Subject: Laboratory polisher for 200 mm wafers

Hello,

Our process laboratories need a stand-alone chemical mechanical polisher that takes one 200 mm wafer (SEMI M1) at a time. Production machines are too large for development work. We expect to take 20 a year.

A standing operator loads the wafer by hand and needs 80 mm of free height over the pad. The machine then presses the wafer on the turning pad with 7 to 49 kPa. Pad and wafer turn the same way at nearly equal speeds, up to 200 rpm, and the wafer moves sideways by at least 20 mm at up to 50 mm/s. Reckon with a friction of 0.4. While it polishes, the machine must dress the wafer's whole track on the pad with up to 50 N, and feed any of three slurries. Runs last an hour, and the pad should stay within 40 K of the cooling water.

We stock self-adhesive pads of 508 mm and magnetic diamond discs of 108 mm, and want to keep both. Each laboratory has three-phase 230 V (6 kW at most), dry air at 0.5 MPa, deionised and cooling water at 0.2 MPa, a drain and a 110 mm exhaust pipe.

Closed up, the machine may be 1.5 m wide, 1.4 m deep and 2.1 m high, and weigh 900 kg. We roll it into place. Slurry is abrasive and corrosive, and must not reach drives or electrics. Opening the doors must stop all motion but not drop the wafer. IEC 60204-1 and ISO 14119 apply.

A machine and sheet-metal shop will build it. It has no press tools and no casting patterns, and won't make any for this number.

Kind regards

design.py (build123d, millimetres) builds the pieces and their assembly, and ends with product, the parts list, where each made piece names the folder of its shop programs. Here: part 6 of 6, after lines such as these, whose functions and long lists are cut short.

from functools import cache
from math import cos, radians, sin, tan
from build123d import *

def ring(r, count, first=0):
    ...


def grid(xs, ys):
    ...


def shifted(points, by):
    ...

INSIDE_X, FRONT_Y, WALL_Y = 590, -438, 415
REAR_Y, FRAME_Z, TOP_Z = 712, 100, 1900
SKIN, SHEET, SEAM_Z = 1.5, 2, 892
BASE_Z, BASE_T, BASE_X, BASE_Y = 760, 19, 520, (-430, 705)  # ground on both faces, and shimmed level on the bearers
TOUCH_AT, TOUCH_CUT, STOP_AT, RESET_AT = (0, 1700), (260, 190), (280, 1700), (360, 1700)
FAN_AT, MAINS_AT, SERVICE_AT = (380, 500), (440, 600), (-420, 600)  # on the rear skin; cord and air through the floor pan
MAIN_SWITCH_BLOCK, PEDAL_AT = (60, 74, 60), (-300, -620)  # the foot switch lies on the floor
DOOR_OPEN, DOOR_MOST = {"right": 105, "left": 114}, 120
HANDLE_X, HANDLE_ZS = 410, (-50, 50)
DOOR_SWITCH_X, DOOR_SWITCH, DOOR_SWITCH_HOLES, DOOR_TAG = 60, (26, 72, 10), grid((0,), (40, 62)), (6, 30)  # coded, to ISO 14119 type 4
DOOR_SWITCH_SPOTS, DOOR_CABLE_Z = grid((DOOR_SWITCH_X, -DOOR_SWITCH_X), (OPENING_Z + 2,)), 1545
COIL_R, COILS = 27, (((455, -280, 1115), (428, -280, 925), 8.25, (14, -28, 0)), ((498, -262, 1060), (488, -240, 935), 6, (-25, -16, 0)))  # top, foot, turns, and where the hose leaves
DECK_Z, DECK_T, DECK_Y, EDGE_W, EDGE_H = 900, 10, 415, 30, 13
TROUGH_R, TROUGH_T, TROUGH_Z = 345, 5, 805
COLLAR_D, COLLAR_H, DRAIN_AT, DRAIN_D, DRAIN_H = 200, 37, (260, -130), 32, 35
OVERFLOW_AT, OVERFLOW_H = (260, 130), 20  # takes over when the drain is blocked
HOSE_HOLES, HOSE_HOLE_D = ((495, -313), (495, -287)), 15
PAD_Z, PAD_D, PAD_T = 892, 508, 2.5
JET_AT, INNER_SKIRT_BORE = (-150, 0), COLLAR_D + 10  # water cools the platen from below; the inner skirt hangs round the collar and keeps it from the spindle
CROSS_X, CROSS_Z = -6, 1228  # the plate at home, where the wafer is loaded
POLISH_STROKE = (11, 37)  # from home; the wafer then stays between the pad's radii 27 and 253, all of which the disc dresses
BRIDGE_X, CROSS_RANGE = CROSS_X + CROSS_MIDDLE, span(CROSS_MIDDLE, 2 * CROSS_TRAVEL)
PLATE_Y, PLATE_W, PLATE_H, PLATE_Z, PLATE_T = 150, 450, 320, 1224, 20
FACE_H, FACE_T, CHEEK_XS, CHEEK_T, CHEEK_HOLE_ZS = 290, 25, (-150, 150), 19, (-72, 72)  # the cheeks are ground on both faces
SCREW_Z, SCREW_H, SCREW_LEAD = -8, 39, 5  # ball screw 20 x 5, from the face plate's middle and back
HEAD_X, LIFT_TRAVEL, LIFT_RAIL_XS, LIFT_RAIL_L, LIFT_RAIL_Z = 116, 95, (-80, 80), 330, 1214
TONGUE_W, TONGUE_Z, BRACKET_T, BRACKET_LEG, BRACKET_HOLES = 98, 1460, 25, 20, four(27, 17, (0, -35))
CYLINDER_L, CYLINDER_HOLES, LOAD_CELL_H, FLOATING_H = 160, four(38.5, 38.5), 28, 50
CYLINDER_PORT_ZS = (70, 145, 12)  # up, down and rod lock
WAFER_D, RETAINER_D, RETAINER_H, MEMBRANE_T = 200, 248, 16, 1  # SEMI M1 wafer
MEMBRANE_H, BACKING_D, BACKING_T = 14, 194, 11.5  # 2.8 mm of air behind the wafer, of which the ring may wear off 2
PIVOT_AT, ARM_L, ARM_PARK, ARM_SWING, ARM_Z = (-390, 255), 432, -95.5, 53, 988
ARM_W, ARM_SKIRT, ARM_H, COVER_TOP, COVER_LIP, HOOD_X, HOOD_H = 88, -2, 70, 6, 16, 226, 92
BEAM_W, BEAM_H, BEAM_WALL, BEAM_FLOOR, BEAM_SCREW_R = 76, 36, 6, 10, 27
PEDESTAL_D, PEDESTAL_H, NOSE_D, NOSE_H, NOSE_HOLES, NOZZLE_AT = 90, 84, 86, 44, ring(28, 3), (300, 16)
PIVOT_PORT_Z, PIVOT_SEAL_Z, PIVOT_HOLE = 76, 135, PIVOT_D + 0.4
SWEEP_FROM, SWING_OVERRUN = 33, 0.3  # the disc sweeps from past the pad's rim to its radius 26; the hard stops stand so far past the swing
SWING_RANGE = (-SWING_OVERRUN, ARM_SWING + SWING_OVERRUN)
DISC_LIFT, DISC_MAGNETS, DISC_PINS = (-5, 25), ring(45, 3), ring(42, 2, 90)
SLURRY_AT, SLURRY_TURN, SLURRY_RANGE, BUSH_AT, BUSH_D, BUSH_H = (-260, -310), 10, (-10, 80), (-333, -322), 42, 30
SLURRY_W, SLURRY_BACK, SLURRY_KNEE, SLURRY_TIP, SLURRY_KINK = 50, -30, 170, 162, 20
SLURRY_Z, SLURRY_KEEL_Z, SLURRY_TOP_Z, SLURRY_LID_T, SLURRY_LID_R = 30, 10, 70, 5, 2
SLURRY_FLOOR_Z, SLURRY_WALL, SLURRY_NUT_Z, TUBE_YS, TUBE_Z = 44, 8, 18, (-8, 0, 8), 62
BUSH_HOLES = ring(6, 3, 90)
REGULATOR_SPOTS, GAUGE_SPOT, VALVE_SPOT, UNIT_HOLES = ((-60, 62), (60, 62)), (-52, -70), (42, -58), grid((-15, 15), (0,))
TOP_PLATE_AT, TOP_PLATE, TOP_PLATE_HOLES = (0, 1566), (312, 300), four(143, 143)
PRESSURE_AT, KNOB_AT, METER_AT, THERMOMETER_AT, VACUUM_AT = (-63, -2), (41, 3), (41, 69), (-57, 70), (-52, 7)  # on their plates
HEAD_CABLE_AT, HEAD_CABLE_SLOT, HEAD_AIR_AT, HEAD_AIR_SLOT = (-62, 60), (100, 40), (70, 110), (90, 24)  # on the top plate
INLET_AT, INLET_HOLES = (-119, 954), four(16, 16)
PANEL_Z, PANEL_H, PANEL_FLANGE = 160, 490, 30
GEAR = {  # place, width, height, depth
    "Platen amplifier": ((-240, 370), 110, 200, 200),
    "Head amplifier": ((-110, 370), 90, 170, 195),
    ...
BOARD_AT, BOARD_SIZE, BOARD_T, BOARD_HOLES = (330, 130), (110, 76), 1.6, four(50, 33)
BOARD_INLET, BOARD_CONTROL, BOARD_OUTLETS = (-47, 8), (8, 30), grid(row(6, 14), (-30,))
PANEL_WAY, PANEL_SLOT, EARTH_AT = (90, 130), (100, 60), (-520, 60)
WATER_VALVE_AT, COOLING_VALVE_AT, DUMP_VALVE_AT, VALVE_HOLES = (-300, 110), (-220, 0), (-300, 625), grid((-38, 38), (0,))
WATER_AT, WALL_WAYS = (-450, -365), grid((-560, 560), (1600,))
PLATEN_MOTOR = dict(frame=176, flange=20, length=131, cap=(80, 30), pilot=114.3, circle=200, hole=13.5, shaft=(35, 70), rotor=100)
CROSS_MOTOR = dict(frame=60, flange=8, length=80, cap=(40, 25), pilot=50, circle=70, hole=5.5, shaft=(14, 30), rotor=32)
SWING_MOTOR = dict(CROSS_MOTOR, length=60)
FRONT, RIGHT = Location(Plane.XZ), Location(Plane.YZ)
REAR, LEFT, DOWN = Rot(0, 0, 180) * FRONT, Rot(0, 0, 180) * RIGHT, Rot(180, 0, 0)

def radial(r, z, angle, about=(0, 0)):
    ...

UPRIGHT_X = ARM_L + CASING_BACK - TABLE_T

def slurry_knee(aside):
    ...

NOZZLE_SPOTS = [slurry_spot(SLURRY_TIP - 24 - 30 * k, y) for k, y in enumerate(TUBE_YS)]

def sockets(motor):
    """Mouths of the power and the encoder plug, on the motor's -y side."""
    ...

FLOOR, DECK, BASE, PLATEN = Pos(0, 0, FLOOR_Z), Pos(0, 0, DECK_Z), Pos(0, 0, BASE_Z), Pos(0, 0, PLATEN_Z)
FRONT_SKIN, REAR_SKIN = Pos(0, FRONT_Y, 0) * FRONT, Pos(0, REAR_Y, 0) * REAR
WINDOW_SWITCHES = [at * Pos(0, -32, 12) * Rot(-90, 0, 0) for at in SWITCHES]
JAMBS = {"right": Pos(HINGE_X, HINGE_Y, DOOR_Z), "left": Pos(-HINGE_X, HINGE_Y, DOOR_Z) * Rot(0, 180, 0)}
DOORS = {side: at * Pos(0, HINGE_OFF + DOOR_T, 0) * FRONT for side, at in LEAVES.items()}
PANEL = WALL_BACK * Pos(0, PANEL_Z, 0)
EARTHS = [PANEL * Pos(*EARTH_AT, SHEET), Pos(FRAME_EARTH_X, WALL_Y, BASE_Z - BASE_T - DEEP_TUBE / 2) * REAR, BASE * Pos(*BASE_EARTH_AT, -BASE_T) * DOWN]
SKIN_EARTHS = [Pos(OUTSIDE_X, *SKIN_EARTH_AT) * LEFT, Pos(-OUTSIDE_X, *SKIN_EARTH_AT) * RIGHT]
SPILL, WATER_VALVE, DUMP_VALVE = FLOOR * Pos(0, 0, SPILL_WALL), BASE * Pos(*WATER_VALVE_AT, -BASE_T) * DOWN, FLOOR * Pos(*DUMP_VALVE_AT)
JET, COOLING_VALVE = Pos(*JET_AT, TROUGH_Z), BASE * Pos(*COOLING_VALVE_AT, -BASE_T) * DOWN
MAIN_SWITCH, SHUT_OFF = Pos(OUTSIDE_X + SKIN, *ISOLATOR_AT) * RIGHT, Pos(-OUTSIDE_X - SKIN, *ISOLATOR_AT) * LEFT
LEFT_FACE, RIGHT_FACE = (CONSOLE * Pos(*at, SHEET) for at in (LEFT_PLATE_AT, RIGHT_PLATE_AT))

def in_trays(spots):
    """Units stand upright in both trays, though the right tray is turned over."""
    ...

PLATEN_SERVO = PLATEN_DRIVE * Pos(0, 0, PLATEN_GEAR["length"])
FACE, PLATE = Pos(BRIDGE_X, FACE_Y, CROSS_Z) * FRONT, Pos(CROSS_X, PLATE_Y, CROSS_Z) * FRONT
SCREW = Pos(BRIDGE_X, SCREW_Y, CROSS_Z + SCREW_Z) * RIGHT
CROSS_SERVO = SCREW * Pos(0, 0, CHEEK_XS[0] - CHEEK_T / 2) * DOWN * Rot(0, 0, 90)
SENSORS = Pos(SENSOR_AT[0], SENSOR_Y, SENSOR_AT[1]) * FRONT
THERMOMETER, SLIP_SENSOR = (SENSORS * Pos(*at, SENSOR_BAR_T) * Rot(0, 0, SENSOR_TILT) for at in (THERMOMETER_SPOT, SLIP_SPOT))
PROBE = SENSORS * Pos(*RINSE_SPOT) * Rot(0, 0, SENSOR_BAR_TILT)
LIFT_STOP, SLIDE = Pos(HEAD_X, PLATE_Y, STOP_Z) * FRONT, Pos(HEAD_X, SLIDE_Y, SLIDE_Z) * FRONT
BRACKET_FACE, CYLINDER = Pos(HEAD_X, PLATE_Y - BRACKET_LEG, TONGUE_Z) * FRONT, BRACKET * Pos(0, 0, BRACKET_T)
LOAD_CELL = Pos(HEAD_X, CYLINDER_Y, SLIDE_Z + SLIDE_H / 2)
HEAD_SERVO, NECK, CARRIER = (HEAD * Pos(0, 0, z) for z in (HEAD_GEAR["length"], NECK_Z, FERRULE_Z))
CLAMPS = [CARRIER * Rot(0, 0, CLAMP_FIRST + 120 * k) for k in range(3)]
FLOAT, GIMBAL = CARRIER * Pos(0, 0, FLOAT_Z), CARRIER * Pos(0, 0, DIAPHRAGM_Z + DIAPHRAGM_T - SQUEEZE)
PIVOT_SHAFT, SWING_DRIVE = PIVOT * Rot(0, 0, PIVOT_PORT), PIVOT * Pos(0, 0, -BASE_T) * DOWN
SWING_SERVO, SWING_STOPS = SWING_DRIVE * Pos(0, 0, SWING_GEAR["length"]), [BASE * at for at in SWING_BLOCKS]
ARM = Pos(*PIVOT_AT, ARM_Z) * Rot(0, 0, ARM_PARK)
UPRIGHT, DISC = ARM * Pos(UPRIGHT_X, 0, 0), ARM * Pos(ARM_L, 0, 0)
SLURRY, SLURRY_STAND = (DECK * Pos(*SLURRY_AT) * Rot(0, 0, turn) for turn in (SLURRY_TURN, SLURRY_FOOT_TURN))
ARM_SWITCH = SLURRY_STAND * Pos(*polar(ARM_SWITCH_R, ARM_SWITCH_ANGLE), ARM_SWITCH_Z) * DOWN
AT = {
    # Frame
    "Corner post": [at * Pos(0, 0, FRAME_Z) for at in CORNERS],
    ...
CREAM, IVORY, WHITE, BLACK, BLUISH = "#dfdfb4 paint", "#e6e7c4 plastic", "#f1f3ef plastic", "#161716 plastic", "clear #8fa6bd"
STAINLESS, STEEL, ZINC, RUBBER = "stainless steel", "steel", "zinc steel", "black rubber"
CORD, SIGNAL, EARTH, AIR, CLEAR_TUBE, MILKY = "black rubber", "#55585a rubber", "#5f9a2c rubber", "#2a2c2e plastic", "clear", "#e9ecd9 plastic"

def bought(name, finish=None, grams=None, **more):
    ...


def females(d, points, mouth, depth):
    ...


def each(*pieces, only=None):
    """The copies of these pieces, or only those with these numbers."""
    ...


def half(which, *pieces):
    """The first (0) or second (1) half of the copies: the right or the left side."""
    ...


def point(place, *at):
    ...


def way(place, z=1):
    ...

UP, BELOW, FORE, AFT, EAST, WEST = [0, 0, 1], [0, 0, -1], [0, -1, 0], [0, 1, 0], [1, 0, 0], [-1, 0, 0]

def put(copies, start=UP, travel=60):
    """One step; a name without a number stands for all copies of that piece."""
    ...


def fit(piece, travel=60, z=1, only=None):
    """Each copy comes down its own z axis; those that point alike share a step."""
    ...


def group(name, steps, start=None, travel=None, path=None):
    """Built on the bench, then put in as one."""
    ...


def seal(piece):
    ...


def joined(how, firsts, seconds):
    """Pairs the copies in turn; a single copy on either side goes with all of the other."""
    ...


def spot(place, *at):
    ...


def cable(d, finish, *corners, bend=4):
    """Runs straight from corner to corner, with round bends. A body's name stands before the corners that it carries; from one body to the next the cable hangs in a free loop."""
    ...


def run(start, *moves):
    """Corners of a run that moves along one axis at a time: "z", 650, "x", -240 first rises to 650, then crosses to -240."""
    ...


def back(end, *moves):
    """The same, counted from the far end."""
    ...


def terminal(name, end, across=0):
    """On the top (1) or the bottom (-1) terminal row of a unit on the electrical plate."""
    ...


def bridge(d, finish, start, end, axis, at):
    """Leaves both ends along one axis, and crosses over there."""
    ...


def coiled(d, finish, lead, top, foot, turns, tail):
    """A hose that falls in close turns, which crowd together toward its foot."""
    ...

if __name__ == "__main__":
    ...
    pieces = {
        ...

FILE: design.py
        "Handle": bought("bridge handle 100 mm, M5", BLACK, 40, threads=females(5, grid((0,), HANDLE_ZS), 0, 12)),
        "Handle screw": bought("ISO7380 M5x20", STAINLESS),
        "Strike": bought("self-adhesive steel strike plate 30 x 18", ZINC, 4),
    }

    bodies = {
        "frame": each("Base plate"),
        "platen": each("Platen gear output", "Platen coupling", "Platen bearing cone", "Platen spindle", "Grease shield", "Platen locknut", "Platen key", "Platen base", "Platen screw",
            "Platen pin", "Platen top", "Platen rim", "Rim screw", "Polishing pad"),
        "platen rotor": each("Platen gear input", "Platen rotor"),
        "conditioner arm": each("Pivot inner ring", "Pivot shaft", "Pivot locknut", "Swing stop pin", "Beam pin", "Swing gear output", "Beam", "Beam screw", "Nose", "Nose screw", "Nose set screw",
            "Rinse nozzle", "Lift upright", "Upright screw", "Disc cylinder", "Table screw", "Arm cover", "Cover screw", "Hood insert", "Hood",
            "Hood screw"),
        "swing rotor": each("Swing gear input", "Swing rotor"),
        "oscillation screw": each("Ball screw", "Fixed support ring", "Free support ring", "Support locknut", "Oscillation coupling", "Oscillation rotor"),
        "oscillating plate": each("Ball nut", "Nut block", "Ball nut screw", "Cross guide block", "Oscillating plate", "Plate screw", "Switch dog", "Dog screw", "Sensor spacer",
            "Sensor bar", "Sensor bar screw", "Infrared thermometer", "Thermometer screw", "Slip sensor", "Pad probe", "Sensor screw", "Lift guide rail",
            "Lift rail screw", "Lift rail pin", "Lift stop", "Lift stop screw", "Cylinder bracket", "Bracket screw", "Cable bracket", "Cable bracket screw", "Lift cylinder",
            "Cylinder screw"),
        "head slide": each("Lift guide block", "Slide plate", "Slide screw", "Right slide bar", "Left slide bar", "Bar screw", "Load cell", "Floating joint", "Rod nut",
            "Lift piston", "Spindle housing", "Housing pin", "Housing washer", "Housing screw", "Head outer ring", "Union neck", "Union seal", "Union O-ring",
            "Neck screw", "Air fitting", "Head gearbox", "Head gearbox screw", "Motor adapter", "Adapter screw", "Head motor", "Head motor screw",
            "Power plug", "Encoder plug"),
        "head": each("Head inner ring", "Head spindle", "Head locknut", "Head gear output", "Carrier lid", "Port seal", "Drive pin", "Lid seal", "Carrier body",
            "Lid screw", "Diaphragm", "Diaphragm ring", "Body screw", "Gimbal", "Gimbal seal", "Gimbal screw", "Floating base", "Backing plate",
            "Backing screw", "Membrane", "Retaining ring", "Retainer screw", "Clamp segment", "Clamp screw", "Gimbal bush", "Torque sleeve", "Torque pin"),
        "head rotor": each("Head gear input", "Head rotor"),
        "disc casing": each("Disc table", "Disc casing", "Casing screw", "Disc outer ring", "Disc motor", "Disc motor screw"),
        "disc": each("Disc inner ring", "Disc shaft", "Disc nut", "Disc coupling", "Disc motor shaft", "Disc holder", "Holder screw", "Disc magnet", "Diamond disc"),
        "slurry arm": each("Slurry arm", "Arm magnet", "Slurry lid", "Slurry lid screw"),
        **{f"{side} door": half(k, "Door", "Door pane", "Door insert", "Door transponder", "Moving leaf", "Leaf screw", "Handle", "Handle screw", "Strike") for k, side in enumerate(DOORS)},
    }

    posts = [("Corner post-1", "Corner post-4"), ("Middle post-1", "Middle post-2"), ("Corner post-2", "Corner post-3")]  # right and left, front to rear
    # Screws in what turns or shakes go in with thread lock, and those in the deck's through holes with sealant.
    joins = [
        # MIG welds
        *[j for side in (0, 1) for rail in ("Cross rail", "Bearer") for j in joined("weld", rail, [pair[side] for pair in posts])],
        *[j for side in (0, 1) for j in joined("weld", "Deck rail", [posts[k][side] for k in (0, 1, 0)])],
        *[j for k in (0, 1) for j in joined("weld", "Long side rail", list(posts[k])) + joined("weld", "Short side rail", list(posts[k + 1]))],
        *joined("weld", "Panel rail", "Middle post"), *joined("weld", "Foot plate", "Corner post"), *joined("weld", "Floor rail", "Cross rail-1"), *joined("weld", "Floor rail", "Cross rail-3"),
        *joined("weld", "Valve tray", "Console"),  # spot welds
        # Hot-gas welds
        *joined("weld", each("Front edge", "Rear edge", "Side edge", "Trough wall", "Tube bush"), "Deck"),
        *joined("weld", each("Trough wall", "Trough collar", "Drain spigot", "Overflow pipe"), "Trough floor"), *joined("weld", "Exhaust duct", "Exhaust flange"),
        # Cement and adhesive
        *joined("glue", each("Front ring wall", "Rear ring wall"), each("Front ring flange", "Rear ring flange")), *joined("glue", "Ring lap", "Rear ring wall"),
        *joined("glue", "Door pane", "Door"), *joined("glue", "Side pane", "Side frame"), *joined("glue", "Strike", "Door"),
        *joined("glue", "Polishing pad", "Platen top"), *joined("glue", "Buffer", "Face plate"),
        *joined("glue", "Door transponder", "Door"), *joined("glue", "Window magnet", "Middle post"),
        *joined("glue", "Cable kerb", "Base plate"), *joined("glue", "Deck seal", "Back wall"),
        *joined("magnet", "Diamond disc", "Disc magnet"),
        # Seats
        *joined("press", each("Platen bearing cup", "Platen seal"), "Platen housing"), *joined("press", ["Platen bearing cone-2", "Platen key-1"], "Platen spindle"),
        *joined("press", "Pivot outer ring", "Pivot housing"), *joined("press", "Beam pin", "Pivot shaft"), *joined("glue", "Swing stop pin", "Pivot shaft"),
        *joined("press", "Head outer ring", "Spindle housing"), *joined("press", "Head inner ring-1", "Head spindle"),
        *joined("press", "Disc outer ring-1", "Disc casing"), *joined("press", "Disc inner ring-1", "Disc shaft"),
        *joined("press", "Free support ring", "Ball screw"),
        *joined("press", "Platen pin", "Platen base"), *joined("press", "Housing pin", "Slide plate"), *joined("press", each("Foot pin", "Face pin"), each("Bridge cheek") * 2),
        *joined("press", "Cross rail pin", "Face plate"), *joined("press", "Lift rail pin", "Oscillating plate"),
        *joined("press", each("Drive pin", "Gimbal bush", "Torque sleeve"), "Carrier lid"), *joined("press", "Torque pin", "Floating base"),
        # Clinched into sheet, or knurled and pressed into plastics
        *joined("press", each("Stand-off", "Earth clinch nut", "Switchgear clinch nut"), "Electrical plate"), *joined("press", each("Wall clinch nut", "Inlet clinch nut"), "Back wall"),
        *joined("press", "Floor clinch nut", "Floor pan"), *joined("press", "Console clinch nut", "Console"), *joined("press", "Hatch clinch nut", "Lower side"),
        *joined("press", "Disc magnet", "Disc holder"), *joined("press", "Arm magnet", "Slurry arm"), *joined("press", "Hood insert", "Arm cover"), *joined("press", "Door insert", "Door"),
        *joined("press", "Post plug", "Middle post"),  # by its ribs, once the frame is coated
        *joined("press", "Lantern plug", "Lantern"),  # by its ribs, once the coupling is clamped
        # Clamp hubs and panel clips
        *joined("clamp", each("Platen gear input", "Head gear input", "Swing gear input"), each("Platen rotor", "Head rotor", "Swing rotor")),
        *joined("clamp", "Platen coupling", each("Platen spindle", "Platen gear output")),
        *joined("clamp", "Oscillation coupling", each("Ball screw", "Oscillation rotor")), *joined("clamp", "Disc coupling", each("Disc shaft", "Disc motor shaft")),
        *joined("clamp", "Drain cuff", each("Drain spigot", "Overflow pipe")),
        *joined("snap", each("Pressure display", "Load indicator", "Temperature display", "Touch panel"), each("Left plate", "Right plate", "Right plate", "Fascia")),
        *joined("rests", "Rinse gun", "Gun shelf"), *joined("rests", "Spill tray", "Floor pan"), *joined("rests", each("Slurry can", "Slurry pump", "Leak sensor"), "Spill tray"), *joined("rests", "Pedestal", "Deck"),
    ]

    def hinge(name, base, moves, place, limits=None, axis=UP, **more):
        return {"name": name, "type": "hinge", "on": base, "moves": moves, "at": point(place), "axis": axis, **({"range": list(limits)} if limits else {}), **more}

    def slide(name, base, moves, place, limits, axis=UP):
        return {"name": name, "type": "slide", "on": base, "moves": moves, "at": point(place), "axis": axis, "range": list(limits)}

    joints = [
        hinge("platen", "frame", "platen", PLATEN),
        hinge("platen rotor", "frame", "platen rotor", PLATEN_SERVO),
        slide("oscillation", "frame", "oscillating plate", PLATE, CROSS_RANGE, EAST),  # buffer to buffer
        hinge("oscillation screw", "frame", "oscillation screw", SCREW, axis=EAST),
        slide("head lift", "oscillating plate", "head slide", SLIDE, (-LIFT_TRAVEL, 0)),
        hinge("head spin", "head slide", "head", NECK),
        hinge("head rotor", "head slide", "head rotor", HEAD_SERVO),
        hinge("conditioner swing", "frame", "conditioner arm", ARM, SWING_RANGE, after={"conditioner lift": DISC_LIFT[1]}),  # stop to stop; it clears the carrier wherever that stands
        hinge("swing rotor", "frame", "swing rotor", SWING_SERVO),
        slide("conditioner lift", "conditioner arm", "disc casing", DISC, DISC_LIFT),
        hinge("disc spin", "disc casing", "disc", DISC),
        hinge("slurry arm", "frame", "slurry arm", SLURRY * Pos(0, 0, SLURRY_Z), SLURRY_RANGE, holds_by=["Pivot washer-1", "Slurry arm-1"]),
        *[hinge(f"{side} door", "frame", f"{side} door", at, (-DOOR_OPEN[side], DOOR_MOST - DOOR_OPEN[side]), way(at), holds_by="hand") for side, at in JAMBS.items()],  # shut, the magnetic catches hold them
    ]

    arm_back = way(ARM * LEFT)
    order = [
        # Frame
        *put(["Corner post", "Middle post"]),
        *put(["Cross rail", "Deck rail", "Panel rail", "Bearer"], FORE, 70), *put(half(0, "Long side rail", "Short side rail"), EAST), *put(half(1, "Long side rail", "Short side rail"), WEST),
        *put("Floor rail", BELOW), *put(["Foot plate", "Post plug"], BELOW), *group("feet", [*put("Levelling foot"), *put("Foot nut", UP, 70)], BELOW, 60), *put("Caster", BELOW), *fit("Caster screw"),
        *group("floor", [*put("Floor pan"), *fit("Floor clinch nut", 20)], path=[[0, 0, 10], [0, -1250, 0]]), *fit("Floor screw"), *put("Floor grommet", UP, 20),
        *put(["Mains gland", "Air inlet"], BELOW, 30), *put(["Gland nut", "Panel nut-3"], UP, 30),
        {"put": ["Base plate-1"], "path": [[0, 0, 10], [0, -1250, 0]]}, *fit("Base screw"), *put("Cable kerb"),
        # Platen drive and spindle
        *group("platen drive", [
            *put("Lantern"), *put(["Platen gearbox", "Platen gear output", "Platen gear input"], BELOW, 120), *fit("Platen gearbox screw"),
            *put("Platen adapter", BELOW, 70), *fit("Platen adapter screw", 80),
            *put("Platen coupling", UP, 220)], EAST, 800),
        *group("platen spindle", [
            *put("Platen housing"), *put(each("Platen bearing cup", "Platen bearing cone", only=[2])), *put("Platen seal"), *put("Platen spindle", UP, 240),
            *put(each("Platen bearing cup", "Platen bearing cone", only=[1]), BELOW, 110), *put("Grease shield", BELOW, 90), *put("Platen locknut", BELOW, 90),
            *fit("Platen key"), *fit("Grease nipple")], UP, 180),
        *fit("Platen housing screw", 70), *fit("Lantern plug", 30),
        {"put": each("Platen motor", "Platen rotor"), "path": [[0, 0, -75], [0, -200, 0], [0, 0, 90], [800, 0, 0]]}, *fit("Platen motor screw"),
        {"put": ["Well cover-1"], "path": [[0, 0, 5], [800, 0, 0]]}, *fit("Well screw"),
        # Conditioner pivot
        *group("pivot", [
            *put("Pivot housing"), *put(each("Pivot outer ring", "Pivot inner ring", only=[2])), *put(each("Pivot outer ring", "Pivot inner ring", only=[1]), BELOW),
            *put("Pivot shaft", UP, 230), *put("Pivot locknut", BELOW), *fit("Swing stop pin", 70), *put("Beam pin"), *seal("Pivot seal")], UP, 40),
        *group("swing drive", [*put(["Swing gearbox", "Swing gear output", "Swing gear input"]), *put(["Swing motor", "Swing rotor"], BELOW), *fit("Swing motor screw")], BELOW, 60),
        *fit("Pivot screw"),
        *[step for k in (1, 2) for step in group(f"swing stop {k}", [*put(f"Swing stop-{k}"), *fit("Swing stop nut", only=[k]), *fit("Swing stop bolt", only=[k])], UP, 70)], *fit("Swing stop screw"),
        # Deck
        *put("Deck post"),
        *group("deck", [
            *put("Deck"), *put(["Front edge", "Rear edge"]), *put(["Side edge", "Tube bush"]), *put("Trough wall", BELOW),
            *group("trough floor", [*put("Trough floor"), *put("Trough collar"), *put(["Drain spigot", "Overflow pipe"], BELOW, 70), *put("Cooling jet"), *put("Panel nut-5", BELOW)], BELOW, 60)], path=[[0, 0, 140], [0, -900, 0]]),
        *put("Deck washer"), *fit("Deck screw"), *put("Drain cuff", BELOW, 28), *put("Hose grommet", UP, 25),
        # Platen and deck fittings
        *group("platen base", [*put("Platen base"), *put("Platen pin")], UP, 70), *fit("Platen screw"), *put("Platen top", UP, 40), *put("Platen rim", UP, 40), *fit("Rim screw"), *put("Polishing pad", UP, 20),
        *group("front ring", [*put("Front ring flange"), *put("Front ring wall")], UP, 40),
        *group("rear ring", [*put("Rear ring flange"), *put("Rear ring wall"), *put("Ring lap")], UP, 35), *fit("Ring screw"),
        *put("Fixture strip"), *fit("Strip screw"),
        *group("basin", [*put("Basin"), *seal("Basin seal"), *put("Basin inlet", BELOW), *put("Panel nut-4")], UP, 70), *fit("Basin screw"),
        *put("Catch plate", FORE), *put("Catch", FORE), *fit("Catch screw"),
        # Conditioner
        *put("Pedestal", UP, 95),
        *group("conditioner", [
            *put("Beam"), *put(["Nose", "Rinse nozzle"], BELOW), *fit("Nose screw"), *fit("Nose set screw", 20),
            *group("disc lift", [
                *put("Disc casing"), *put(each("Disc outer ring", "Disc inner ring", only=[1]), BELOW),
                *put(["Disc cylinder", "Disc table"], arm_back), *fit("Casing screw"), *put("Lift upright", arm_back), *fit("Table screw")], UP, 90),
            *fit("Upright screw"),
            *group("disc", [*put("Disc shaft"), *put("Disc holder", UP, 130), *fit("Holder screw"), *put("Disc magnet", BELOW)], BELOW, 90),
            *put(each("Disc outer ring", "Disc inner ring", only=[2]), UP, 70), *put("Disc nut"), *put("Diamond disc", BELOW),
            *put("Disc coupling"), *put(["Disc motor", "Disc motor shaft"]), *fit("Disc motor screw")], UP, 60),
        *fit("Beam screw"), *group("arm cover", [*put("Arm cover"), *fit("Hood insert", 20)], UP, 140), *fit("Cover screw", 20), *put("Hood", UP, 70), *fit("Hood screw", 20),
        # Back wall, electrical plate and bridge
        *put("Back wall", EAST, 1300), *fit("Wall clinch nut", 20), *fit("Inlet clinch nut", 20), *fit("Wall grommet", 20), {"put": each("Deck seal"), "in_place": "poured"},
        *group("electrics", [
            *put("Electrical plate"), *put(["Stand-off", "Earth clinch nut", "Switchgear clinch nut"], FORE), *seal("Panel slot trim"), *put(list(GEAR), AFT), *fit("Switchgear screw"),
            *put("Valve board", AFT), *fit("Board screw")], path=[[0, 20, 0], [1300, 0, 0]]),
        *fit("Panel rail screw"), *[step for name in ("Earth lug", "Earth lock washer", "Earth screw") for step in fit(name, only=(1, 2, 3))],
        *[{"put": half(k, "Wall screw"), "path": [[0, 40, 0], [x, 0, 0]]} for k, x in enumerate((100, -100))],
        *group("exhaust", [*put("Exhaust flange"), *put("Exhaust duct", AFT)], AFT, 60),
        *group("vent", [*put("Vent cover"), *fit("Vent screw", 30), *put("Vent spacer", AFT, 30)], path=[[0, -20, 0], [0, 0, 300]]),
        {"put": each("Inlet flange"), "path": [[0, -10, 0], [0, 0, 200]]}, *fit("Inlet screw"),
        *group("bridge", [
            *put("Bridge web"), *put("Bridge cheek-1", WEST), *put("Bridge cheek-2", EAST), *fit("Web screw"), *put("Face pin", FORE), *put("Splash sheet", BELOW), *fit("Splash screw")], AFT, 520),
        *put("Foot pin", BELOW, 45), *fit("Bridge screw", 45),
        *group("cross drive", [
            *put("Face plate"), *put(["Buffer", "Cross rail pin"], FORE), *put("Limit switch", AFT, 70), *fit("Limit nut", 35),
            *group("ball screw", [
                *put(["Ball screw", "Ball nut"]), *put("Nut block", EAST, 110), *fit("Ball nut screw", 25),
                *put(["Fixed support", "Fixed support ring"], WEST, 70), *put("Support locknut", WEST), *put(["Free support", "Free support ring"], EAST)], AFT, 100),
            *fit("Support screw"), *put("Cross guide rail", FORE), *fit("Cross rail screw"),
            *put(each("Cross guide block", only=[1, 2]), WEST, 130), *put(each("Cross guide block", only=[3, 4]), EAST, 130)], FORE, 150),
        *fit("Face screw"), *put("Oscillation coupling", WEST), *put(["Oscillation motor", "Oscillation rotor"], WEST), *fit("Oscillation motor screw", 500),
        # Console
        *group("console", [
            *put("Console"), *fit("Console clinch nut", 20), *put("Valve tray", AFT, 220),
            *[{"put": [f"Cylinder regulator-{k}", f"Carrier regulator-{3 - k}"], "path": [[0, -3, 0], [shift, 0, 0], [0, -100, 0]]} for k, shift in ((1, 14), (2, -14))],
            *put(["Gauge regulator", "Valve block"], FORE, 100), *fit("Tray screw"),
            *put(["Console window", "Left plate", "Right plate", "Top plate"], FORE), *fit("Window screw"), *fit("Instrument screw"), *seal("Cable slot trim"), *seal("Air slot trim"),
            *put(["Pressure display", "Load indicator", "Temperature display", "Balance valve", "Vacuum valve"], FORE, 100), *fit("Panel nut", only=[1, 2])],
            path=[[0, -5, 0], [0, 0, 70], [0, -300, 0]]),
        *fit("Console screw"),
        # Oscillating plate and head lift
        *group("oscillating plate", [*put("Oscillating plate"), *put("Lift rail pin", FORE), *put("Switch dog", AFT), *fit("Dog screw")], FORE, 60), *fit("Plate screw"),
        *put("Lift guide rail", FORE), *fit("Lift rail screw"),
        *put(each("Lift guide block", only=[1, 3]), UP, 210), *put(each("Lift guide block", only=[2, 4]), UP, 100), *put("Lift stop", FORE), *fit("Lift stop screw"),
        *put("Slide plate", FORE), *fit("Slide screw"), *put(["Right slide bar", "Left slide bar"], FORE), *fit("Bar screw"), *put("Housing pin", FORE),
        *put("Load cell"), *put("Floating joint"), *put("Rod nut"), *put("Cylinder bracket"), *fit("Bracket screw"), *put("Cable bracket", FORE), *fit("Cable bracket screw"),
        *put(["Lift cylinder", "Lift piston"], UP, 70), *fit("Cylinder screw", 175),
        *group("sensors", [
            *put("Sensor bar"), *put(["Infrared thermometer", "Slip sensor"], FORE), *put("Pad probe", AFT), *fit("Thermometer screw"), *fit("Sensor screw"), *put("Sensor spacer", AFT)], FORE, 60),
        *fit("Sensor bar screw"),
        # Head drive and carrier
        *group("head drive", [
            *put("Spindle housing"), *put(each("Head outer ring", "Head inner ring", only=[1]), BELOW),
            *group("union", [*put("Union neck"), *seal("Union O-ring"), *seal("Union seal"), *fit("Air fitting")], BELOW, 40), *fit("Neck screw"),
            *put("Head spindle", BELOW, 110), *put(each("Head outer ring", "Head inner ring", only=[2]), UP, 70), *put("Head locknut"),
            *put(["Head gearbox", "Head gear output", "Head gear input"]), *fit("Head gearbox screw"), *put("Motor adapter", UP, 70), *fit("Adapter screw", 70),
            *put(["Head motor", "Head rotor"]), *fit("Head motor screw", 160), *fit("Power plug"), *fit("Encoder plug"),
            *group("carrier", [
                *put("Floating base"), *put("Torque pin"), *put("Backing plate", BELOW), *fit("Backing screw"), *put("Diaphragm ring", BELOW),
                *group("retainer", [*put("Retaining ring"), *seal("Membrane")], BELOW, 60), *fit("Retainer screw"),
                *put("Diaphragm"), *put("Gimbal"), *seal("Gimbal seal"), *fit("Gimbal screw"), *put("Carrier body"), *fit("Body screw"),
                *group("lid", [*put("Carrier lid"), *put(["Gimbal bush", "Torque sleeve"], BELOW), *seal("Lid seal"), *put("Port seal"), *put("Drive pin")], UP, 60), *fit("Lid screw")], BELOW, 30),
            *[step for k, at in enumerate(CLAMPS) for step in put(f"Clamp segment-{k + 1}", way(at * radial(0, 0, 60)), 25)], *fit("Clamp screw", 22)], FORE, 80),
        *put("Housing washer", FORE), *fit("Housing screw"),
        # Slurry arm and pumps
        *group("slurry foot", [*put("Slurry foot"), *put(["Slurry nut", "Arm switch"], BELOW)], UP, 40), *fit("Slurry foot screw"),
        *group("slurry arm", [*put("Slurry arm"), *put("Arm magnet", BELOW)], UP, 30), *put("Pivot washer"), *put("Wave washer"), *put("Shoulder screw", UP, 80), *put("Slurry lid"), *fit("Slurry lid screw"),
        {"put": each("Spill tray"), "path": [[0, 0, 20], [0, -50, 0], [-500, 0, 0]]}, *put(["Slurry pump", "Slurry can", "Leak sensor"]), *fit("Water valve"), *fit("Cooling valve"), *fit("Dump valve"), *fit("Valve screw", 90),
        # Skins and doors
        *put("Window magnet-1", EAST), *put("Window magnet-2", WEST),
        *[step for k, start in enumerate((EAST, WEST)) for step in group(f"side {k + 1}", [
            *put(f"Side frame-{k + 1}"), *fit("Side pane", only=[k + 1]), *put(f"Upper side-{k + 1}", start), *fit("Side frame screw", only=range(6 * k + 1, 6 * k + 7)),
            *fit("Switch holder", only=[k + 1]), *fit("Switch holder screw", only=[2 * k + 1, 2 * k + 2]), *fit("Window switch", only=[k + 1]),
            *fit("Window switch nut", 30, only=[2 * k + 1, 2 * k + 2])], start, 60)
          + group(f"lower side {k + 1}", [*put(f"Lower side-{k + 1}"), *fit("Hatch clinch nut", 20, only=range(4 * k + 1, 4 * k + 5))], start, 60)],
        *fit("Side screw"), *fit("Main switch", z=-1), *fit("Main switch handle"), *fit("Main switch screw"), *fit("Shut-off valve"), *fit("Shut-off screw"),
        *[step for name in ("Earth screw", "Earth lug", "Earth lock washer") for step in fit(name, only=(4, 5))], *fit("Earth nut"),
        *[step for k, start in enumerate((EAST, WEST)) for step in group(f"hatch {k + 1}", [
            *put(f"Hatch-{k + 1}"), *fit("Hatch handle", only=[k + 1]), *fit("Hatch handle screw", only=[2 * k + 1, 2 * k + 2])], start, 60)],
        *fit("Thumb screw"), *fit("Gun shelf", 20), *fit("Shelf screw", 100), *put("Rinse gun", UP, 130),
        *group("rear", [*put("Lower rear"), *put("Fan", FORE), *fit("Fan screw")], AFT, 60),
        *put("Upper rear", AFT), *fit("Rear screw"),
        *put("Roof"), *fit("Roof screw"),
        *put("Lower front", FORE),
        *group("front", [
            *put("Fascia"), *put("Antenna window", AFT), *fit("Antenna window screw"),
            *put(["Touch panel", "Stop button", "Reset button"], FORE), *put(["Button nut", "Door switch"], AFT), *fit("Security screw"),
            *[step for k, side in enumerate(DOORS) for step in group(f"{side} door", [
                *put(f"Door-{k + 1}"), *fit("Door pane", only=[k + 1]), *fit("Door insert", only=range(4 * k + 1, 4 * k + 5)), *put(f"Door transponder-{k + 1}"),
                *fit("Handle", only=[k + 1]), *fit("Handle screw", only=[2 * k + 1, 2 * k + 2]), *fit("Strike", z=-1, only=[k + 1]),
                *[s for n in (1, 2) for s in put(each("Fixed leaf", "Moving leaf", only=[2 * k + n]), way(DOORS[side]))], *fit("Leaf screw", 12, only=range(4 * k + 1, 4 * k + 5))], FORE, 60)],
            *fit("Jamb screw")], FORE, 60),
        *fit("Front screw"), *put("Foot switch"),
    ]

    # Supply rails
    #   3 x 230 V, 32 A, in 4 mm2: gland, lockable main switch, breaker with its 30 mA residual-current trip, both contactors in series, then a breaker for each servo amplifier:
    #   platen 25 A in 4 mm2, head 10 A, oscillation 6 A and swing 4 A, each in 1.5 mm2.
    #   230 V, from ahead of the contactors through the 6 A control breaker, in 1 mm2: the power supply and the control inputs of the four amplifiers, so that bus and encoders stay alive.
    #   Earth: from the cord to its own screws on electrical plate, frame, base plate and both upper side skins; the other skins' screw seats are left bare.
    #   24 V, 10 A from the power supply, through the fuse block. Always on: controller (4 A fuse), both relays with contactor coils and dump valve (2 A), right valve block (1 A), fan (0.5 A).
    #   24 V through the guard relay's instant 6 A contacts: disc driver (3 A, fuse 4 A), valve board (3 A, fuse 4 A) and dump valve.
    #   Air, 0.5 MPa: inlet and lockable shut-off valve; from there to the right gauge regulator (wafer and ring), and through the dump valve to the left one (both cylinders, rod lock).
    #   Deionised water, 0.2 MPa: water valve, then basin and rinse nozzle. Water and nitrogen for the guns, drain and overflow pass through the floor pan.
    #   Cooling water, 0.2 MPa, 4 l/min: cooling valve, jet, the platen's underside, trough and drain; it takes about 100 W/K.
    #   The controller opens the valve by the infrared thermometer, and only while the platen turns.
    #   Exhaust, 150 m3/h: from the chamber through its own duct, so that air flows from the dry bay into the chamber and never back.
    # Who drives what, and by which cable
    #   Platen, head, oscillation and swing motors: each its own amplifier, by a power cable (4 x 4 mm2 for the platen, 4 x 2.5 for the head, 4 x 0.75 for the small ones) and an encoder cable.
    #   Disc motor and its Hall encoder: disc driver, by one cable through the hollow pivot.
    #   Lift cylinder and rod lock: first cylinder regulator and right valve block. Disc cylinder: second cylinder regulator above, balance valve below, both through the left valve block.
    #   Wafer: first carrier regulator, or the ejector with its vacuum valve, as the right valve block chooses, then the union. Retaining ring: second carrier regulator, then the union.
    #   The foot switch takes and lets go of the wafer through the controller, with the doors open too.
    #   Three pumps, the left valve block's supply and the two coils of the water valve: the six outputs of the valve board. The controller switches these, and the single valves by their signal cables.
    #   Door switches and window switches, in series on two channels: guard relay. At once it cuts disc, pumps and rinse water, vents the cylinders, which lets the rod lock's spring close,
    #   and has the amplifiers brake (the platen stops in 0.1 s); 0.3 s later it works their safe torque off. The contactors stay closed, so a wafer change leaves the amplifiers charged.
    #   Stop button, on two channels: safety relay. It trips the guard relay at once, and drops the contactors 0.3 s later.
    #   The wafer keeps its vacuum. Each relay tells the controller, and closes again only by the reset button.
    #   Arm switch: controller, which swings the conditioner only while the slurry arm stands between -10 and 20 degrees. Leak sensor: controller, which stops pumps and water. Each has a three-core cable.
    #   Limit switches, cylinder sensors, slip sensor, pad probe, regulators, displays and touch panel: controller. Load cell: load indicator. Thermometer: temperature display.
    gland, air_inlet = spot(FLOOR, *MAINS_AT, 12), spot(FLOOR, *SERVICE_AT, 12)
    lugs = [spot(at, 0, -20, 2.8) for at in EARTHS + SKIN_EARTHS]
    on_board = lambda at: spot(PANEL * Pos(*BOARD_AT, 10 + BOARD_T), *at, 5)
    outlets = [on_board(at) for at in BOARD_OUTLETS]
    io = lambda k: terminal("Controller", 1, 80 - 8 * k)
    platen_plugs, swing_plugs, cross_plugs = ([spot(at, *s) for s in sockets(motor)] for at, motor in ((PLATEN_SERVO, PLATEN_MOTOR), (SWING_SERVO, SWING_MOTOR), (CROSS_SERVO, CROSS_MOTOR)))
    platen_out = Vector(way(PLATEN_SERVO * FRONT)) * 45
    head_plugs = [spot(AT[name][0], 0, rise, reach) for name, rise, reach in (("Power plug", 33, 60), ("Encoder plug", 26, 57))]
    regulators, gauges, valves = in_trays(REGULATOR_SPOTS), in_trays([GAUGE_SPOT]), in_trays([VALVE_SPOT])

    way_z, slot_z, air_z, port_z = PANEL_Z + PANEL_WAY[1], TOP_PLATE_AT[1] + HEAD_CABLE_AT[1], TOP_PLATE_AT[1] + HEAD_AIR_AT[1], BASE_Z + PIVOT_PORT_Z
    behind, over_bridge, loop_z, outside_x = WALL_Y - 55, CROSS_Z + FACE_H / 2 + 25, TOP_Z - 110, -BASE_X - 25  # free lanes
    on_valve = lambda side, k: spot(valves[side], (36, -32)[side], 4 + 9 * (k % 3), (20, 8, 32)[k // 3])
    amplifiers = (("Swing amplifier", "Oscillation amplifier"), ("Oscillation amplifier", "Head amplifier"), ("Head amplifier", "Platen amplifier"))
    switch_in, switch_out = (spot(AT["Main switch"][0], 0, side * MAIN_SWITCH_BLOCK[1] / 2, -40) for side in (-1, 1))
    fuse = lambda k: terminal("Fuse block", 1, 15 - 6 * k)
    branches = (("Platen", 10, 10), ("Head", 8, 25), ("Oscillation", 8, 18), ("Swing", 8, 0))  # cable, and its place on the amplifier

    supply = [
        cable(14, CORD, *run((gland.X, REAR_Y + 80, 40), "y", gland.Y, "z", 300, "x", switch_in.X), switch_in),
        cable(14, CORD, *run(switch_out, "z", switch_out.Z + 70, "y", 500, "z", 180), *back(terminal("Breaker", -1), "z", 180)),
        bridge(4, EARTH, gland + (4, 0, 0), lugs[0], "z", 175),
        cable(4, EARTH, *run(lugs[0], "z", 182, "y", 450, "x", 560, "z", 660), *back(lugs[1], "z", 660, "y", 450)),
        cable(4, EARTH, *run(lugs[1], "z", 662, "y", 520, "x", lugs[2].X, "z", lugs[2].Z), lugs[2]),
        *[cable(4, EARTH, *run(lug, "z", z), *back(lugs[1], "z", 657, "y", lug.Y - 24, "z", z, "y", lug.Y)) for lug, z in zip(lugs[3:], (700, 715))],
        bridge(10, CORD, terminal("Breaker", 1, -5), terminal("Main contactor", 1), "z", 350),
        bridge(10, CORD, terminal("Main contactor", -1, 10), terminal("Second contactor", -1, -10), "z", 195),
        *[bridge(10, CORD, terminal("Second contactor", 1, 10 * k - 15), terminal(f"{axis} breaker", -1), "z", 420 - 12 * k) for k, (axis, _, _) in enumerate(branches)],
        *[bridge(d, CORD, terminal(f"{axis} breaker", 1), terminal(f"{axis} amplifier", 1, across), "z", 655 + 10 * k) for k, (axis, d, across) in enumerate(branches)],
        # Control supply
        bridge(10, CORD, terminal("Breaker", 1, 18), terminal("Control breaker", -1), "z", 355),
        bridge(6, CORD, terminal("Control breaker", 1, -8), terminal("Platen amplifier", 1, 40), "z", 697),
        *[bridge(6, CORD, terminal(a, 1, across), terminal(b, 1, -22), "z", 645) for (a, b), across in zip(amplifiers, (12, 11, 36))],
        cable(6, CORD, *run(terminal("Control breaker", 1, 8), "z", 600, "y", 540, "z", 415), *back(terminal("Power supply", 1, 18), "z", 415)),
        # 24 V
        bridge(6, SIGNAL, terminal("Power supply", -1, -15), terminal("Fuse block", -1), "z", 185),
        bridge(4, SIGNAL, fuse(0), terminal("Safety relay", 1, 18), "z", 355),
        *[bridge(4, SIGNAL, fuse(k), terminal("Guard relay", 1, 28 - 8 * k), "z", 355 - 5 * k) for k in (1, 2)],
        bridge(4, SIGNAL, fuse(3), terminal("Controller", -1, 70), "z", 355),
        bridge(4, SIGNAL, terminal("Guard relay", 1, -9), terminal("Disc driver", -1, 10), "z", 370),
        cable(5, SIGNAL, *run(terminal("Guard relay", -1, -9), "z", 165, "x", -235, "z", on_board(BOARD_INLET).Z, "y", on_board(BOARD_INLET).Y), on_board(BOARD_INLET)),
        bridge(3, SIGNAL, terminal("Safety relay", -1, 5), terminal("Second contactor", -1, 12), "z", 175),
        bridge(3, SIGNAL, terminal("Safety relay", -1, 0), terminal("Main contactor", -1, -12), "z", 168),
        bridge(5, SIGNAL, terminal("Controller", -1, -8), on_board(BOARD_CONTROL), "z", 400),
        bridge(4, SIGNAL, terminal("Controller", -1, 85), terminal("Disc driver", -1, -10), "z", 450),
        bridge(4, SIGNAL, terminal("Safety relay", 1, -18), terminal("Controller", -1, 30), "z", 376),
        bridge(4, SIGNAL, terminal("Guard relay", 1, -18), terminal("Controller", -1, 15), "z", 340),
        cable(4, SIGNAL, *run(terminal("Guard relay", -1, -18), "z", 156, "y", DUMP_VALVE_AT[1] - 60, "x", -220, "z", 198, "y", DUMP_VALVE_AT[1]), spot(DUMP_VALVE, 30, 0, 56)),
        # Stop and safe torque off
        bridge(5, SIGNAL, terminal("Safety relay", -1, -10), terminal("Guard relay", -1, 10), "z", 195),
        bridge(4, SIGNAL, terminal("Guard relay", 1, 16), terminal("Platen amplifier", -1, -48), "z", 362),
        *[bridge(4, SIGNAL, terminal(a, -1, 12), terminal(b, -1, -12), "z", 422) for a, b in amplifiers],
        # The servo bus
        bridge(4, SIGNAL, terminal("Controller", -1, 50), terminal("Swing amplifier", -1, -20), "z", 420),
        *[bridge(4, SIGNAL, terminal(a, -1, 20), terminal(b, -1, -20), "z", 412) for a, b in amplifiers],
    ]

    def through_pivot(d, finish, offset, before, after):
        """In at the port of the pivot shaft, up its bore and out along the beam."""
        aside, up = offset
        return cable(d, finish, *run(*before, "z", port_z + up, "x", outside_x + up, "y", PIVOT_AT[1] + aside), "conditioner arm", spot(PIVOT_SHAFT, 100, aside, PIVOT_PORT_Z + up),
                     *run(spot(PIVOT_SHAFT, up, aside, PIVOT_PORT_Z + up), "z", ARM_Z + 32 - up), spot(ARM, HOOD_X, aside, 32 - up), *after)

    drives = [
        *[cable(d, finish, *run(terminal("Platen amplifier", -1, across), "z", 440 - lane, "x", -lane, "z", way_z, "y", 300), plug + platen_out, plug)
          for d, finish, across, lane, plug in zip((13, 7), (CORD, SIGNAL), (-5, -35), (50, 30), platen_plugs)],
        *[cable(d, finish, *run(terminal("Swing amplifier", -1, across), "z", way_z + 15 + across, "y", behind, "z", plug.Z, "x", plug.X), plug)
          for d, finish, across, plug in zip((6, 5), (CORD, SIGNAL), (5, -5), swing_plugs)],
        *[cable(d, finish, *run(terminal("Oscillation amplifier", 1, across), "z", 665 + across), *back(plug, "y", 577, "x", plug.X - 60, "z", 665 + across))
          for d, finish, across, plug in zip((6, 5), (CORD, SIGNAL), (-5, 5), cross_plugs)],
        *[cable(d, finish, *run(terminal("Head amplifier", 1, across), "z", 695 - across, "x", lane, "z", slot_z + across / 2, "x", x, "y", 120, "z", loop_z), "head slide", *back(plug, "z", loop_z))
          for d, finish, across, lane, x, plug in zip((12, 7), (CORD, SIGNAL), (10, -15), (-240, -265), (-115, -85), head_plugs)],
        through_pivot(5, CORD, (0, 5), (terminal("Disc driver", 1), "z", 625, "y", 545, "x", -370),
                      [spot(ARM, HOOD_X + 30, -10, 120), "disc casing", spot(ARM, UPRIGHT_X - 50, 34, 125), spot(DISC, -28, 34, 100), spot(DISC, 2, 23, 100)]),
    ]

    def to_controller(k, d, *moves):
        """From behind the console, through the back wall and down to an input."""
        return cable(d, SIGNAL, *run(*moves, "x", io(k).X, "y", io(k).Y), io(k))

    def through_wall_way(d, side, offset, start, end):
        """Under the roof to the back wall, then down beside the base plate."""
        (x, z), low = WALL_WAYS[side], end.Z + 75 + offset
        return cable(d, SIGNAL, *run(*start, "x", x + offset, "z", z + offset, "y", 460 + offset, "z", low), *back(end, "z", low))

    def to_board(k, d, *moves):
        return cable(d, SIGNAL, *run(*moves, "z", 235 - 6 * k, "x", outlets[k].X, "y", outlets[k].Y), outlets[k])

    def to_rear(lane):
        """Moves from the front bay through the slot in the electrical plate."""
        return "z", 420 + 8 * lane, "x", -150 + 7 * lane, "y", 330, "z", way_z - 8 * (lane % 3), "y", 500

    def from_front(k, d, *moves):
        port = terminal("Controller", -1, -25 - 15 * k)
        return cable(d, SIGNAL, *run(*moves, *to_rear(5 + k), "z", 372 + 8 * k, "x", port.X, "z", port.Z - 40, "y", port.Y), port)

    def from_sensor(k, lead, *moves):
        """Round the lower edge of the oscillating plate and through the bushing in the back wall."""
        (x, z), under = shifted(ring(3.5, 3), INLET_AT)[k], PLATE_Z - PLATE_H / 2 - 10 - 4 * k
        return cable(3, CORD, "oscillating plate", *lead, (lead[-1].X - 10, PLATE_Y + 10, under), (x - 60, 300, under), "frame", *run((x, 320, z), "y", WALL_Y + 16, *moves))

    fan_feed = fuse(5)
    meter, small_meter = spot(RIGHT_FACE, *METER_AT, -90), spot(RIGHT_FACE, *THERMOMETER_AT, -55)
    signals = [
        from_sensor(0, [spot(THERMOMETER, 0, 24, 12), spot(THERMOMETER, 0, 42, 12), spot(SENSORS, -36, 34, 9), spot(SENSORS, -28, -46, -4)],
                    "z", over_bridge, "y", behind, "x", small_meter.X, "z", small_meter.Z, "y", small_meter.Y),
        *[from_sensor(k, lead, "x", -200, "z", 900 - 8 * k, "x", io(k + 9).X, "y", io(k + 9).Y, "z", io(k + 9).Z) for k, lead in (
            (1, [spot(SLIP_SENSOR, -9, 12, 8), spot(SENSORS, -22, -36, 11), spot(SENSORS, -23, -52, -4)]), (2, [spot(PROBE, -24, 14, -7), spot(PROBE, -24, 52, -7)]))],
        *[to_controller(k, 3, spot(at, 0, 0, 74), "y", 330, "z", over_bridge + 8 * k) for k, at in enumerate(AT["Limit switch"])],
        cable(4, SIGNAL, "head slide", *run(spot(LOAD_CELL, -16, 0, LOAD_CELL_H / 2), "x", 30, "z", loop_z), "frame", *run((-50, 170, loop_z), "z", slot_z, "y", behind + 20, "x", meter.X, "z", meter.Z), meter),
        to_controller(3, 4, meter + (20, 0, 20), "y", behind - 20, "z", over_bridge + 30),
        to_controller(4, 4, small_meter + (10, 0, 0), "y", behind - 30, "z", over_bridge + 40),
        to_controller(8, 4, spot(LEFT_FACE, *PRESSURE_AT, -30), "y", behind),
        *[bridge(3, SIGNAL, spot(a, 0, 52, 12), spot(b, 0, 52, 12), "z", spot(a, 0, 64, 12).Z) for a, b in (regulators[:2], regulators[2:])],
        *[to_controller(5 + k, 3, spot(regulators[n], side * 26, 40, 26), "x", side * -235, "y", behind + 10 * k) for k, (n, side) in enumerate(((1, 1), (3, -1)))],
        to_controller(7, 4, on_valve(0, 3), "x", -224, "y", behind), to_controller(9, 4, on_valve(1, 3), "x", 250, "y", behind + 20),
        *[cable(4.5, SIGNAL, *run(spot(at, -side * DOOR_SWITCH[0] / 2, DOOR_CABLE_Z - at.position.Z, 5), "x", side * 578), *back(spot(window, 0, 0, 64), "z", 1458, "x", side * 578, "z", DOOR_CABLE_Z))
          for at, window, side in zip(AT["Door switch"], WINDOW_SWITCHES, (1, -1))],
        through_wall_way(6, 0, 5, (spot(FRONT_SKIN, *TOUCH_AT, SHEET - 45), "y", -330), io(18)),
        through_wall_way(4, 0, -5, (spot(WINDOW_SWITCHES[1], 0, 0, 64), "z", 1466), terminal("Guard relay", 1)),
        through_wall_way(5, 1, 5, (spot(FRONT_SKIN, *STOP_AT, SHEET - 45), "y", -330), terminal("Safety relay", 1, -4)),
        through_wall_way(4, 1, -2, (spot(WINDOW_SWITCHES[0], 0, 0, 64), "z", 1466), terminal("Guard relay", 1, 7)),
        *[to_board(k, 4, spot(at, 0, 75, 60), "y", -122, *to_rear(k)) for k, at in enumerate(AT["Slurry pump"])],
        to_board(3, 4, on_valve(0, 2), "x", -230, "y", 520),
        *[to_board(4 + k, 4, spot(WATER_VALVE, x, 0, 72), *to_rear(3 + k)) for k, x in enumerate((-16, 16))],
        cable(4, SIGNAL, *run(on_valve(1, 2), "x", 240, "y", behind + 30, "x", -222, "y", 530, "z", 400), *back(fuse(4), "z", 400)),
        from_front(0, 4, spot(ARM_SWITCH, 0, 0, 44), "z", 800, "y", BUSH_AT[1] + 15, "x", BUSH_AT[0] + 8),
        from_front(1, 4, spot(AT["Leak sensor"][0], 0, 0, 14)),
        from_front(2, 5, spot(AT["Foot switch"][0], 0, 65, 14), "y", WATER_AT[1] - 8, "x", WATER_AT[0] + 8),
        from_front(3, 4, spot(COOLING_VALVE, 0, 0, 72), "z", 600, "y", 180),
        through_wall_way(4, 1, 12, (spot(FRONT_SKIN, *RESET_AT, SHEET - 45), "y", -318), terminal("Safety relay", 1, -13)),
        *[cable(1.6, finish, *run(spot(REAR_SKIN, FAN_AT[0] + 20 + x, FAN_AT[1] - 60, -12), "z", 235 + x, "y", 660 + x, "x", fan_feed.X + x, "z", 335 + x, "y", fan_feed.Y), fan_feed + (x, 0, 0))
          for x, finish in ((-2, "red rubber"), (2, CORD))],
        cable(3, SIGNAL, "oscillating plate", *run(spot(CYLINDER, -TONGUE_W / 2, 0, 110), "x", -48), "frame",
              *run((-48, 165, slot_z + 10), "y", behind - 45, "z", over_bridge + 50, "x", -290, "y", io(12).Y, "x", io(12).X), io(12)),
        through_pivot(3, SIGNAL, (-5, 4.5), (io(14), "z", 640, "y", 560, "x", -380), [spot(ARM, HOOD_X + 50, -3, 75), spot(UPRIGHT, 0, 0, 76)]),
    ]

    def to_union(k, outlet, x, *last):
        return cable(4, AIR, *run(outlet, "x", x, "z", air_z + 5 - 10 * k, "x", 100 - 20 * k, "y", 120, "z", loop_z), "head slide", *back(last[0], "z", loop_z), *last[1:])

    ports = [(spot(at, 0, 0, reach), spot(at, 0, 0, 17)) for at, reach in zip(AT["Air fitting"], (65, 33))]
    def to_valve(side, k, x, *moves):
        """Comes in from the side of the tray that faces the middle."""
        port = on_valve(side, k)
        return cable(4, AIR, *run(*moves, "z", port.Z, "x", x, "y", port.Y), port)

    regulated = [spot(at, side * 44, -38, 28) for at, side in zip(regulators, (-1, 1, 1, -1))]  # lift, conditioner, wafer, retaining ring
    balance, wafer_in, shut_off = spot(LEFT_FACE, *KNOB_AT, -50), spot(valves[1], -20, -44, 30), spot(SHUT_OFF, 0, 0, -50)
    air = [
        cable(8, AIR, *run(air_inlet, "z", 50, "y", REAR_Y + 80)),
        cable(8, AIR, *run(air_inlet, "z", 260), *back(shut_off + (0, -5, -3), "x", outside_x, "z", 260)),
        cable(8, AIR, *run(shut_off + (0, 5, -3), "x", outside_x, "z", 450), *back(spot(DUMP_VALVE, -31, 0, 20), "x", outside_x, "z", 320)),
        *[cable(8, AIR, *run(*start, "z", z, "y", 350, "x", side * 482, "z", port.Z, "y", port.Y), port) for start, side, z, port in (
            ((spot(DUMP_VALVE, 0, -20, 20), "y", 565), -1, 1130, spot(gauges[0], -32, -18, 24)),
            ((shut_off + (0, 0, 6), "x", -320), 1, 1480, spot(gauges[1], 38, -18, 24)))],
        cable(4, AIR, spot(gauges[0], 38, -18, 24), spot(valves[0], -26, -30, 28)), cable(4, AIR, spot(gauges[1], -32, -18, 24), spot(valves[1], 42, -7, 24)),
        *[cable(6, AIR, spot(a, side * 44, -38, 28), spot(b, -side * 44, -38, 28)) for (a, b), side in ((regulators[:2], 1), (regulators[2:], -1))],
        cable(4, AIR, spot(valves[0], -26, 28, 28), spot(regulators[0], 60, -41, 28)), cable(4, AIR, spot(valves[1], 18, -44, 30), spot(regulators[3], 60, -35, 28)),
        to_valve(1, 4, 238, regulated[0], "x", -474, "y", 310),
        to_valve(1, 8, 244, on_valve(0, 8), "x", -257, "y", 335),  # opens the rod lock
        cable(4, AIR, *run(regulated[1], "x", -236), *back(on_valve(0, 4), "x", -236, "y", regulated[1].Y)[1:]),
        cable(4, AIR, *run(regulated[2], "x", 480, "z", 1507), *back(wafer_in, "z", 1507)),
        to_valve(1, 7, 264, spot(RIGHT_FACE, *VACUUM_AT, -50), "y", 322),
        *[to_valve(0, 6 + k, -252 + 6 * k, balance + (-3 + 6 * k, 0, 2), "y", 320 + 8 * k) for k in (0, 1)],
        bridge(4, AIR, balance + (0, 0, -4), spot(LEFT_FACE, *PRESSURE_AT, -30) + (9, 0, 1), "y", 280),
        to_union(0, on_valve(1, 5), 256, *ports[0]), to_union(1, regulated[3], 236, ports[1][0] + (62, 0, 0), *ports[1]),
        *[cable(6, AIR, "oscillating plate", *run(spot(CYLINDER, -TONGUE_W / 2 - 18, 0, z), "x", -15 - 12 * k), "frame",
                *run((-15 - 12 * k, 165, slot_z - 8), "y", behind - 20 - 10 * k, "x", 225 - 10 * k, "z", port.Z, "y", port.Y), port)
          for k, (z, port) in enumerate(zip(CYLINDER_PORT_ZS, (on_valve(1, 0), on_valve(1, 1), on_valve(1, 6))))],
        *[through_pivot(4, AIR, (side * 4.5, 0), (on_valve(0, k), "x", -240 - 8 * k, "y", 510 + 8 * k),
                        [spot(ARM, HOOD_X + 50, side * 4.5, 82), spot(UPRIGHT, 0, side * 4.5, 82)]) for k, side in enumerate((1, -1))],
    ]

    pump_head = lambda k, side: spot(AT["Slurry pump"][k], side * 15, -78.5, 103)
    water_in, to_basin, cooling_in = spot(WATER_VALVE, 0, 20, 20), spot(WATER_VALVE, -31, 8, 20), spot(COOLING_VALVE, -31, 0, 20)
    fluids = [
        *[bridge(5, MILKY, spot(at, 0, 0, 6), pump_head(k, -1), "z", 460 + 10 * k) for k, at in enumerate(AT["Slurry can"])],
        *[cable(5, MILKY, *run(pump_head(k, 1), "z", 520 + 10 * k), *run((*at, 520 + 10 * k), "z", DECK_Z + 80), "slurry arm", spot(SLURRY, SLURRY_BACK - 16, y, TUBE_Z), spot(SLURRY, *slurry_knee(y), TUBE_Z),
                spot(SLURRY, *nozzle, TUBE_Z), spot(SLURRY, *nozzle, SLURRY_KEEL_Z - 2), bend=3.4)
          for k, (at, y, nozzle) in enumerate(zip(shifted(BUSH_HOLES, BUSH_AT)[::-1], TUBE_YS, NOZZLE_SPOTS))],
        cable(8, MILKY, *run((WATER_AT[0] - 6, WATER_AT[1] + 5, 60), "z", 660, "x", water_in.X, "z", water_in.Z), water_in),
        through_pivot(6, MILKY, (0, -5.5), (spot(WATER_VALVE, -31, -8, 20), "x", outside_x - 40), [spot(ARM, *NOZZLE_AT, 37.5), spot(ARM, *NOZZLE_AT, BEAM_FLOOR)]),
        cable(8, MILKY, *run(spot(AT["Basin inlet"][0], 0, 0, 20), "z", 800, "x", outside_x - 5, "z", to_basin.Z, "y", to_basin.Y), to_basin),
        cable(8, MILKY, *run((WATER_AT[0] + 7, WATER_AT[1] + 7, 60), "z", 640, "x", cooling_in.X - 60, "y", cooling_in.Y, "z", cooling_in.Z), cooling_in),
        cable(8, MILKY, *run(spot(COOLING_VALVE, 31, 0, 20), "x", JET_AT[0]), spot(JET, 0, 0, -14)),
        *[cable(DRAIN_D + 8, "#8f9388 rubber", *run((*at, TROUGH_Z - DECK_T - DRAIN_H), "z", 60)) for at in (DRAIN_AT, OVERFLOW_AT)],
        *[coiled(7, CLEAR_TUBE, [spot(gun, 0, 0, -122), spot(gun, -5, 0, -150), Vector(top) + (8 - COIL_R, 42, 14), Vector(top) + (-COIL_R, 16, 4)], top, foot, turns,
                 [Vector(foot) + away, (*hole, foot[2]), (*hole, FRAME_Z + 10)])
          for gun, hole, (top, foot, turns, away) in zip(AT["Rinse gun"], HOSE_HOLES, COILS)],
    ]
    cables = supply + drives + signals + air + fluids

    product = {
        "name": "Single-platen CMP wafer polisher",
        "yearly": 20,
        "pieces": pieces,
        "bodies": bodies,
        "joins": joins,
        "joints": joints,
        "stops": [
            {"joint": "oscillation", "at": CROSS_RANGE[1], "between": ["Nut block-1", "Buffer-1"]},
            {"joint": "oscillation", "at": CROSS_RANGE[0], "between": ["Nut block-1", "Buffer-2"]},
            *[{"joint": "head lift", "at": at, "between": ["Lift piston-1", "Lift cylinder-1"]} for at in (0, -LIFT_TRAVEL)],  # the rod's thread is set so that a new ring meets a new pad here, and is locked by its nut
            *[{"joint": "conditioner lift", "at": at, "between": ["Disc table-1", "Disc cylinder-1"]} for at in DISC_LIFT],
            *[{"joint": "conditioner swing", "at": at, "between": ["Swing stop pin-1", bolt]} for at, bolt in zip(SWING_RANGE, each("Swing stop bolt"))],
            *[{"joint": "slurry arm", "at": at, "between": ["Slurry arm-1", "Slurry foot-1"]} for at in SLURRY_RANGE],
            *[stop for k, side in enumerate(DOORS) for stop in (
                {"joint": f"{side} door", "at": -DOOR_OPEN[side], "between": [f"Strike-{k + 1}", f"Catch-{2 - k}"]},
                {"joint": f"{side} door", "at": DOOR_MOST - DOOR_OPEN[side], "between": [f"Door-{k + 1}", f"Fixed leaf-{2 * k + 1}"]})],
        ],
        "couples": [
            {"follows": "platen rotor", "drive": "platen", "ratio": 10, "between": each("Platen gear input", "Platen gear output"), "unit": True},
            {"follows": "head rotor", "drive": "head spin", "ratio": 10, "between": each("Head gear input", "Head gear output"), "unit": True},
            {"follows": "swing rotor", "drive": "conditioner swing", "ratio": 50, "between": each("Swing gear input", "Swing gear output"), "unit": True},
            {"follows": "oscillation screw", "drive": "oscillation", "ratio": -360 / SCREW_LEAD, "between": each("Ball screw", "Ball nut"), "unit": True},
        ],
        "drives": [
            {"joint": "platen", "by": each("Platen motor", "Platen rotor"), "rated": 180, "peak": 269, "speed": 1200},  # the amplifier's torque limit, 1.5 times rated, spares the coupling
            {"joint": "oscillation", "by": each("Oscillation motor", "Oscillation rotor"), "rated": 1400, "peak": 4200, "speed": 50},
            {"joint": "head lift", "by": each("Lift cylinder", "Lift piston"), "rated": 2260, "peak": 2500, "speed": 50, "brake": True},  # up and down at 0.5 MPa; the brake is the rod lock
            {"joint": "head spin", "by": each("Head motor", "Head rotor"), "rated": 45, "peak": 135, "speed": 1200},
            {"joint": "conditioner swing", "by": each("Swing motor", "Swing rotor"), "rated": 28, "peak": 84, "speed": 60},
            {"joint": "conditioner lift", "by": each("Disc cylinder", "Disc table"), "rated": 200, "peak": 245, "speed": 30},
            {"joint": "disc spin", "by": each("Disc motor", "Disc motor shaft"), "rated": 2.5, "peak": 3, "speed": 900},
        ],
        "tools": [{"on": "Membrane-1", "at": point(FLOAT, 0, 0, -MEMBRANE_H - MEMBRANE_T), "payload_kg": 0.053}],  # one 200 mm wafer
        "cables": cables,
        "order": order,
        "show": [
            {"move": {"conditioner lift": DISC_LIFT[1], "oscillation": POLISH_STROKE[0], "platen": 90, "slurry arm": 15}, "seconds": 0.7},
            {"move": {"conditioner swing": SWEEP_FROM, "head lift": -LIFT_TRAVEL, "platen": 270, "head spin": 170}, "seconds": 1.3},
            {"move": {"conditioner lift": 0, "platen": 400, "head spin": 290, "disc spin": 120}, "seconds": 0.5, "steady": True},
            {"move": {"conditioner swing": ARM_SWING, "oscillation": POLISH_STROKE[1], "platen": 760, "head spin": 630, "disc spin": 480}, "seconds": 1.3, "steady": True},
            {"move": {"conditioner swing": SWEEP_FROM, "oscillation": POLISH_STROKE[0], "platen": 1120, "head spin": 970, "disc spin": 840}, "seconds": 1.3, "steady": True},
            {"move": {"conditioner lift": DISC_LIFT[1], "head lift": 0, "oscillation": 0, "platen": 1300, "head spin": 1080}, "seconds": 0.8},
            {"move": {"conditioner swing": 0, "platen": 1440, "slurry arm": 0}, "seconds": 0.8},
            {"move": {"conditioner lift": 0}, "seconds": 0.3},
        ],
        "spec": {
            "grams": 700000,
            "volts": 230, "watts": 6000,
            "flows": [{"of": "air", "bar": 0.5, "in": point(AT["Air fitting"][0], 0, 0, 15), "out": point(FLOAT, 24, 0, -BACKING_T / 2), "bore": 2}],  # to the membrane
            "loads": [{"on": "Retaining ring-1", "newtons": 2400, "way": UP}, {"on": "Platen top-1", "newtons": 2400, "way": BELOW, "at": [HEAD_X + POLISH_STROKE[1], 0, PAD_Z - PAD_T]}],
        },
    }
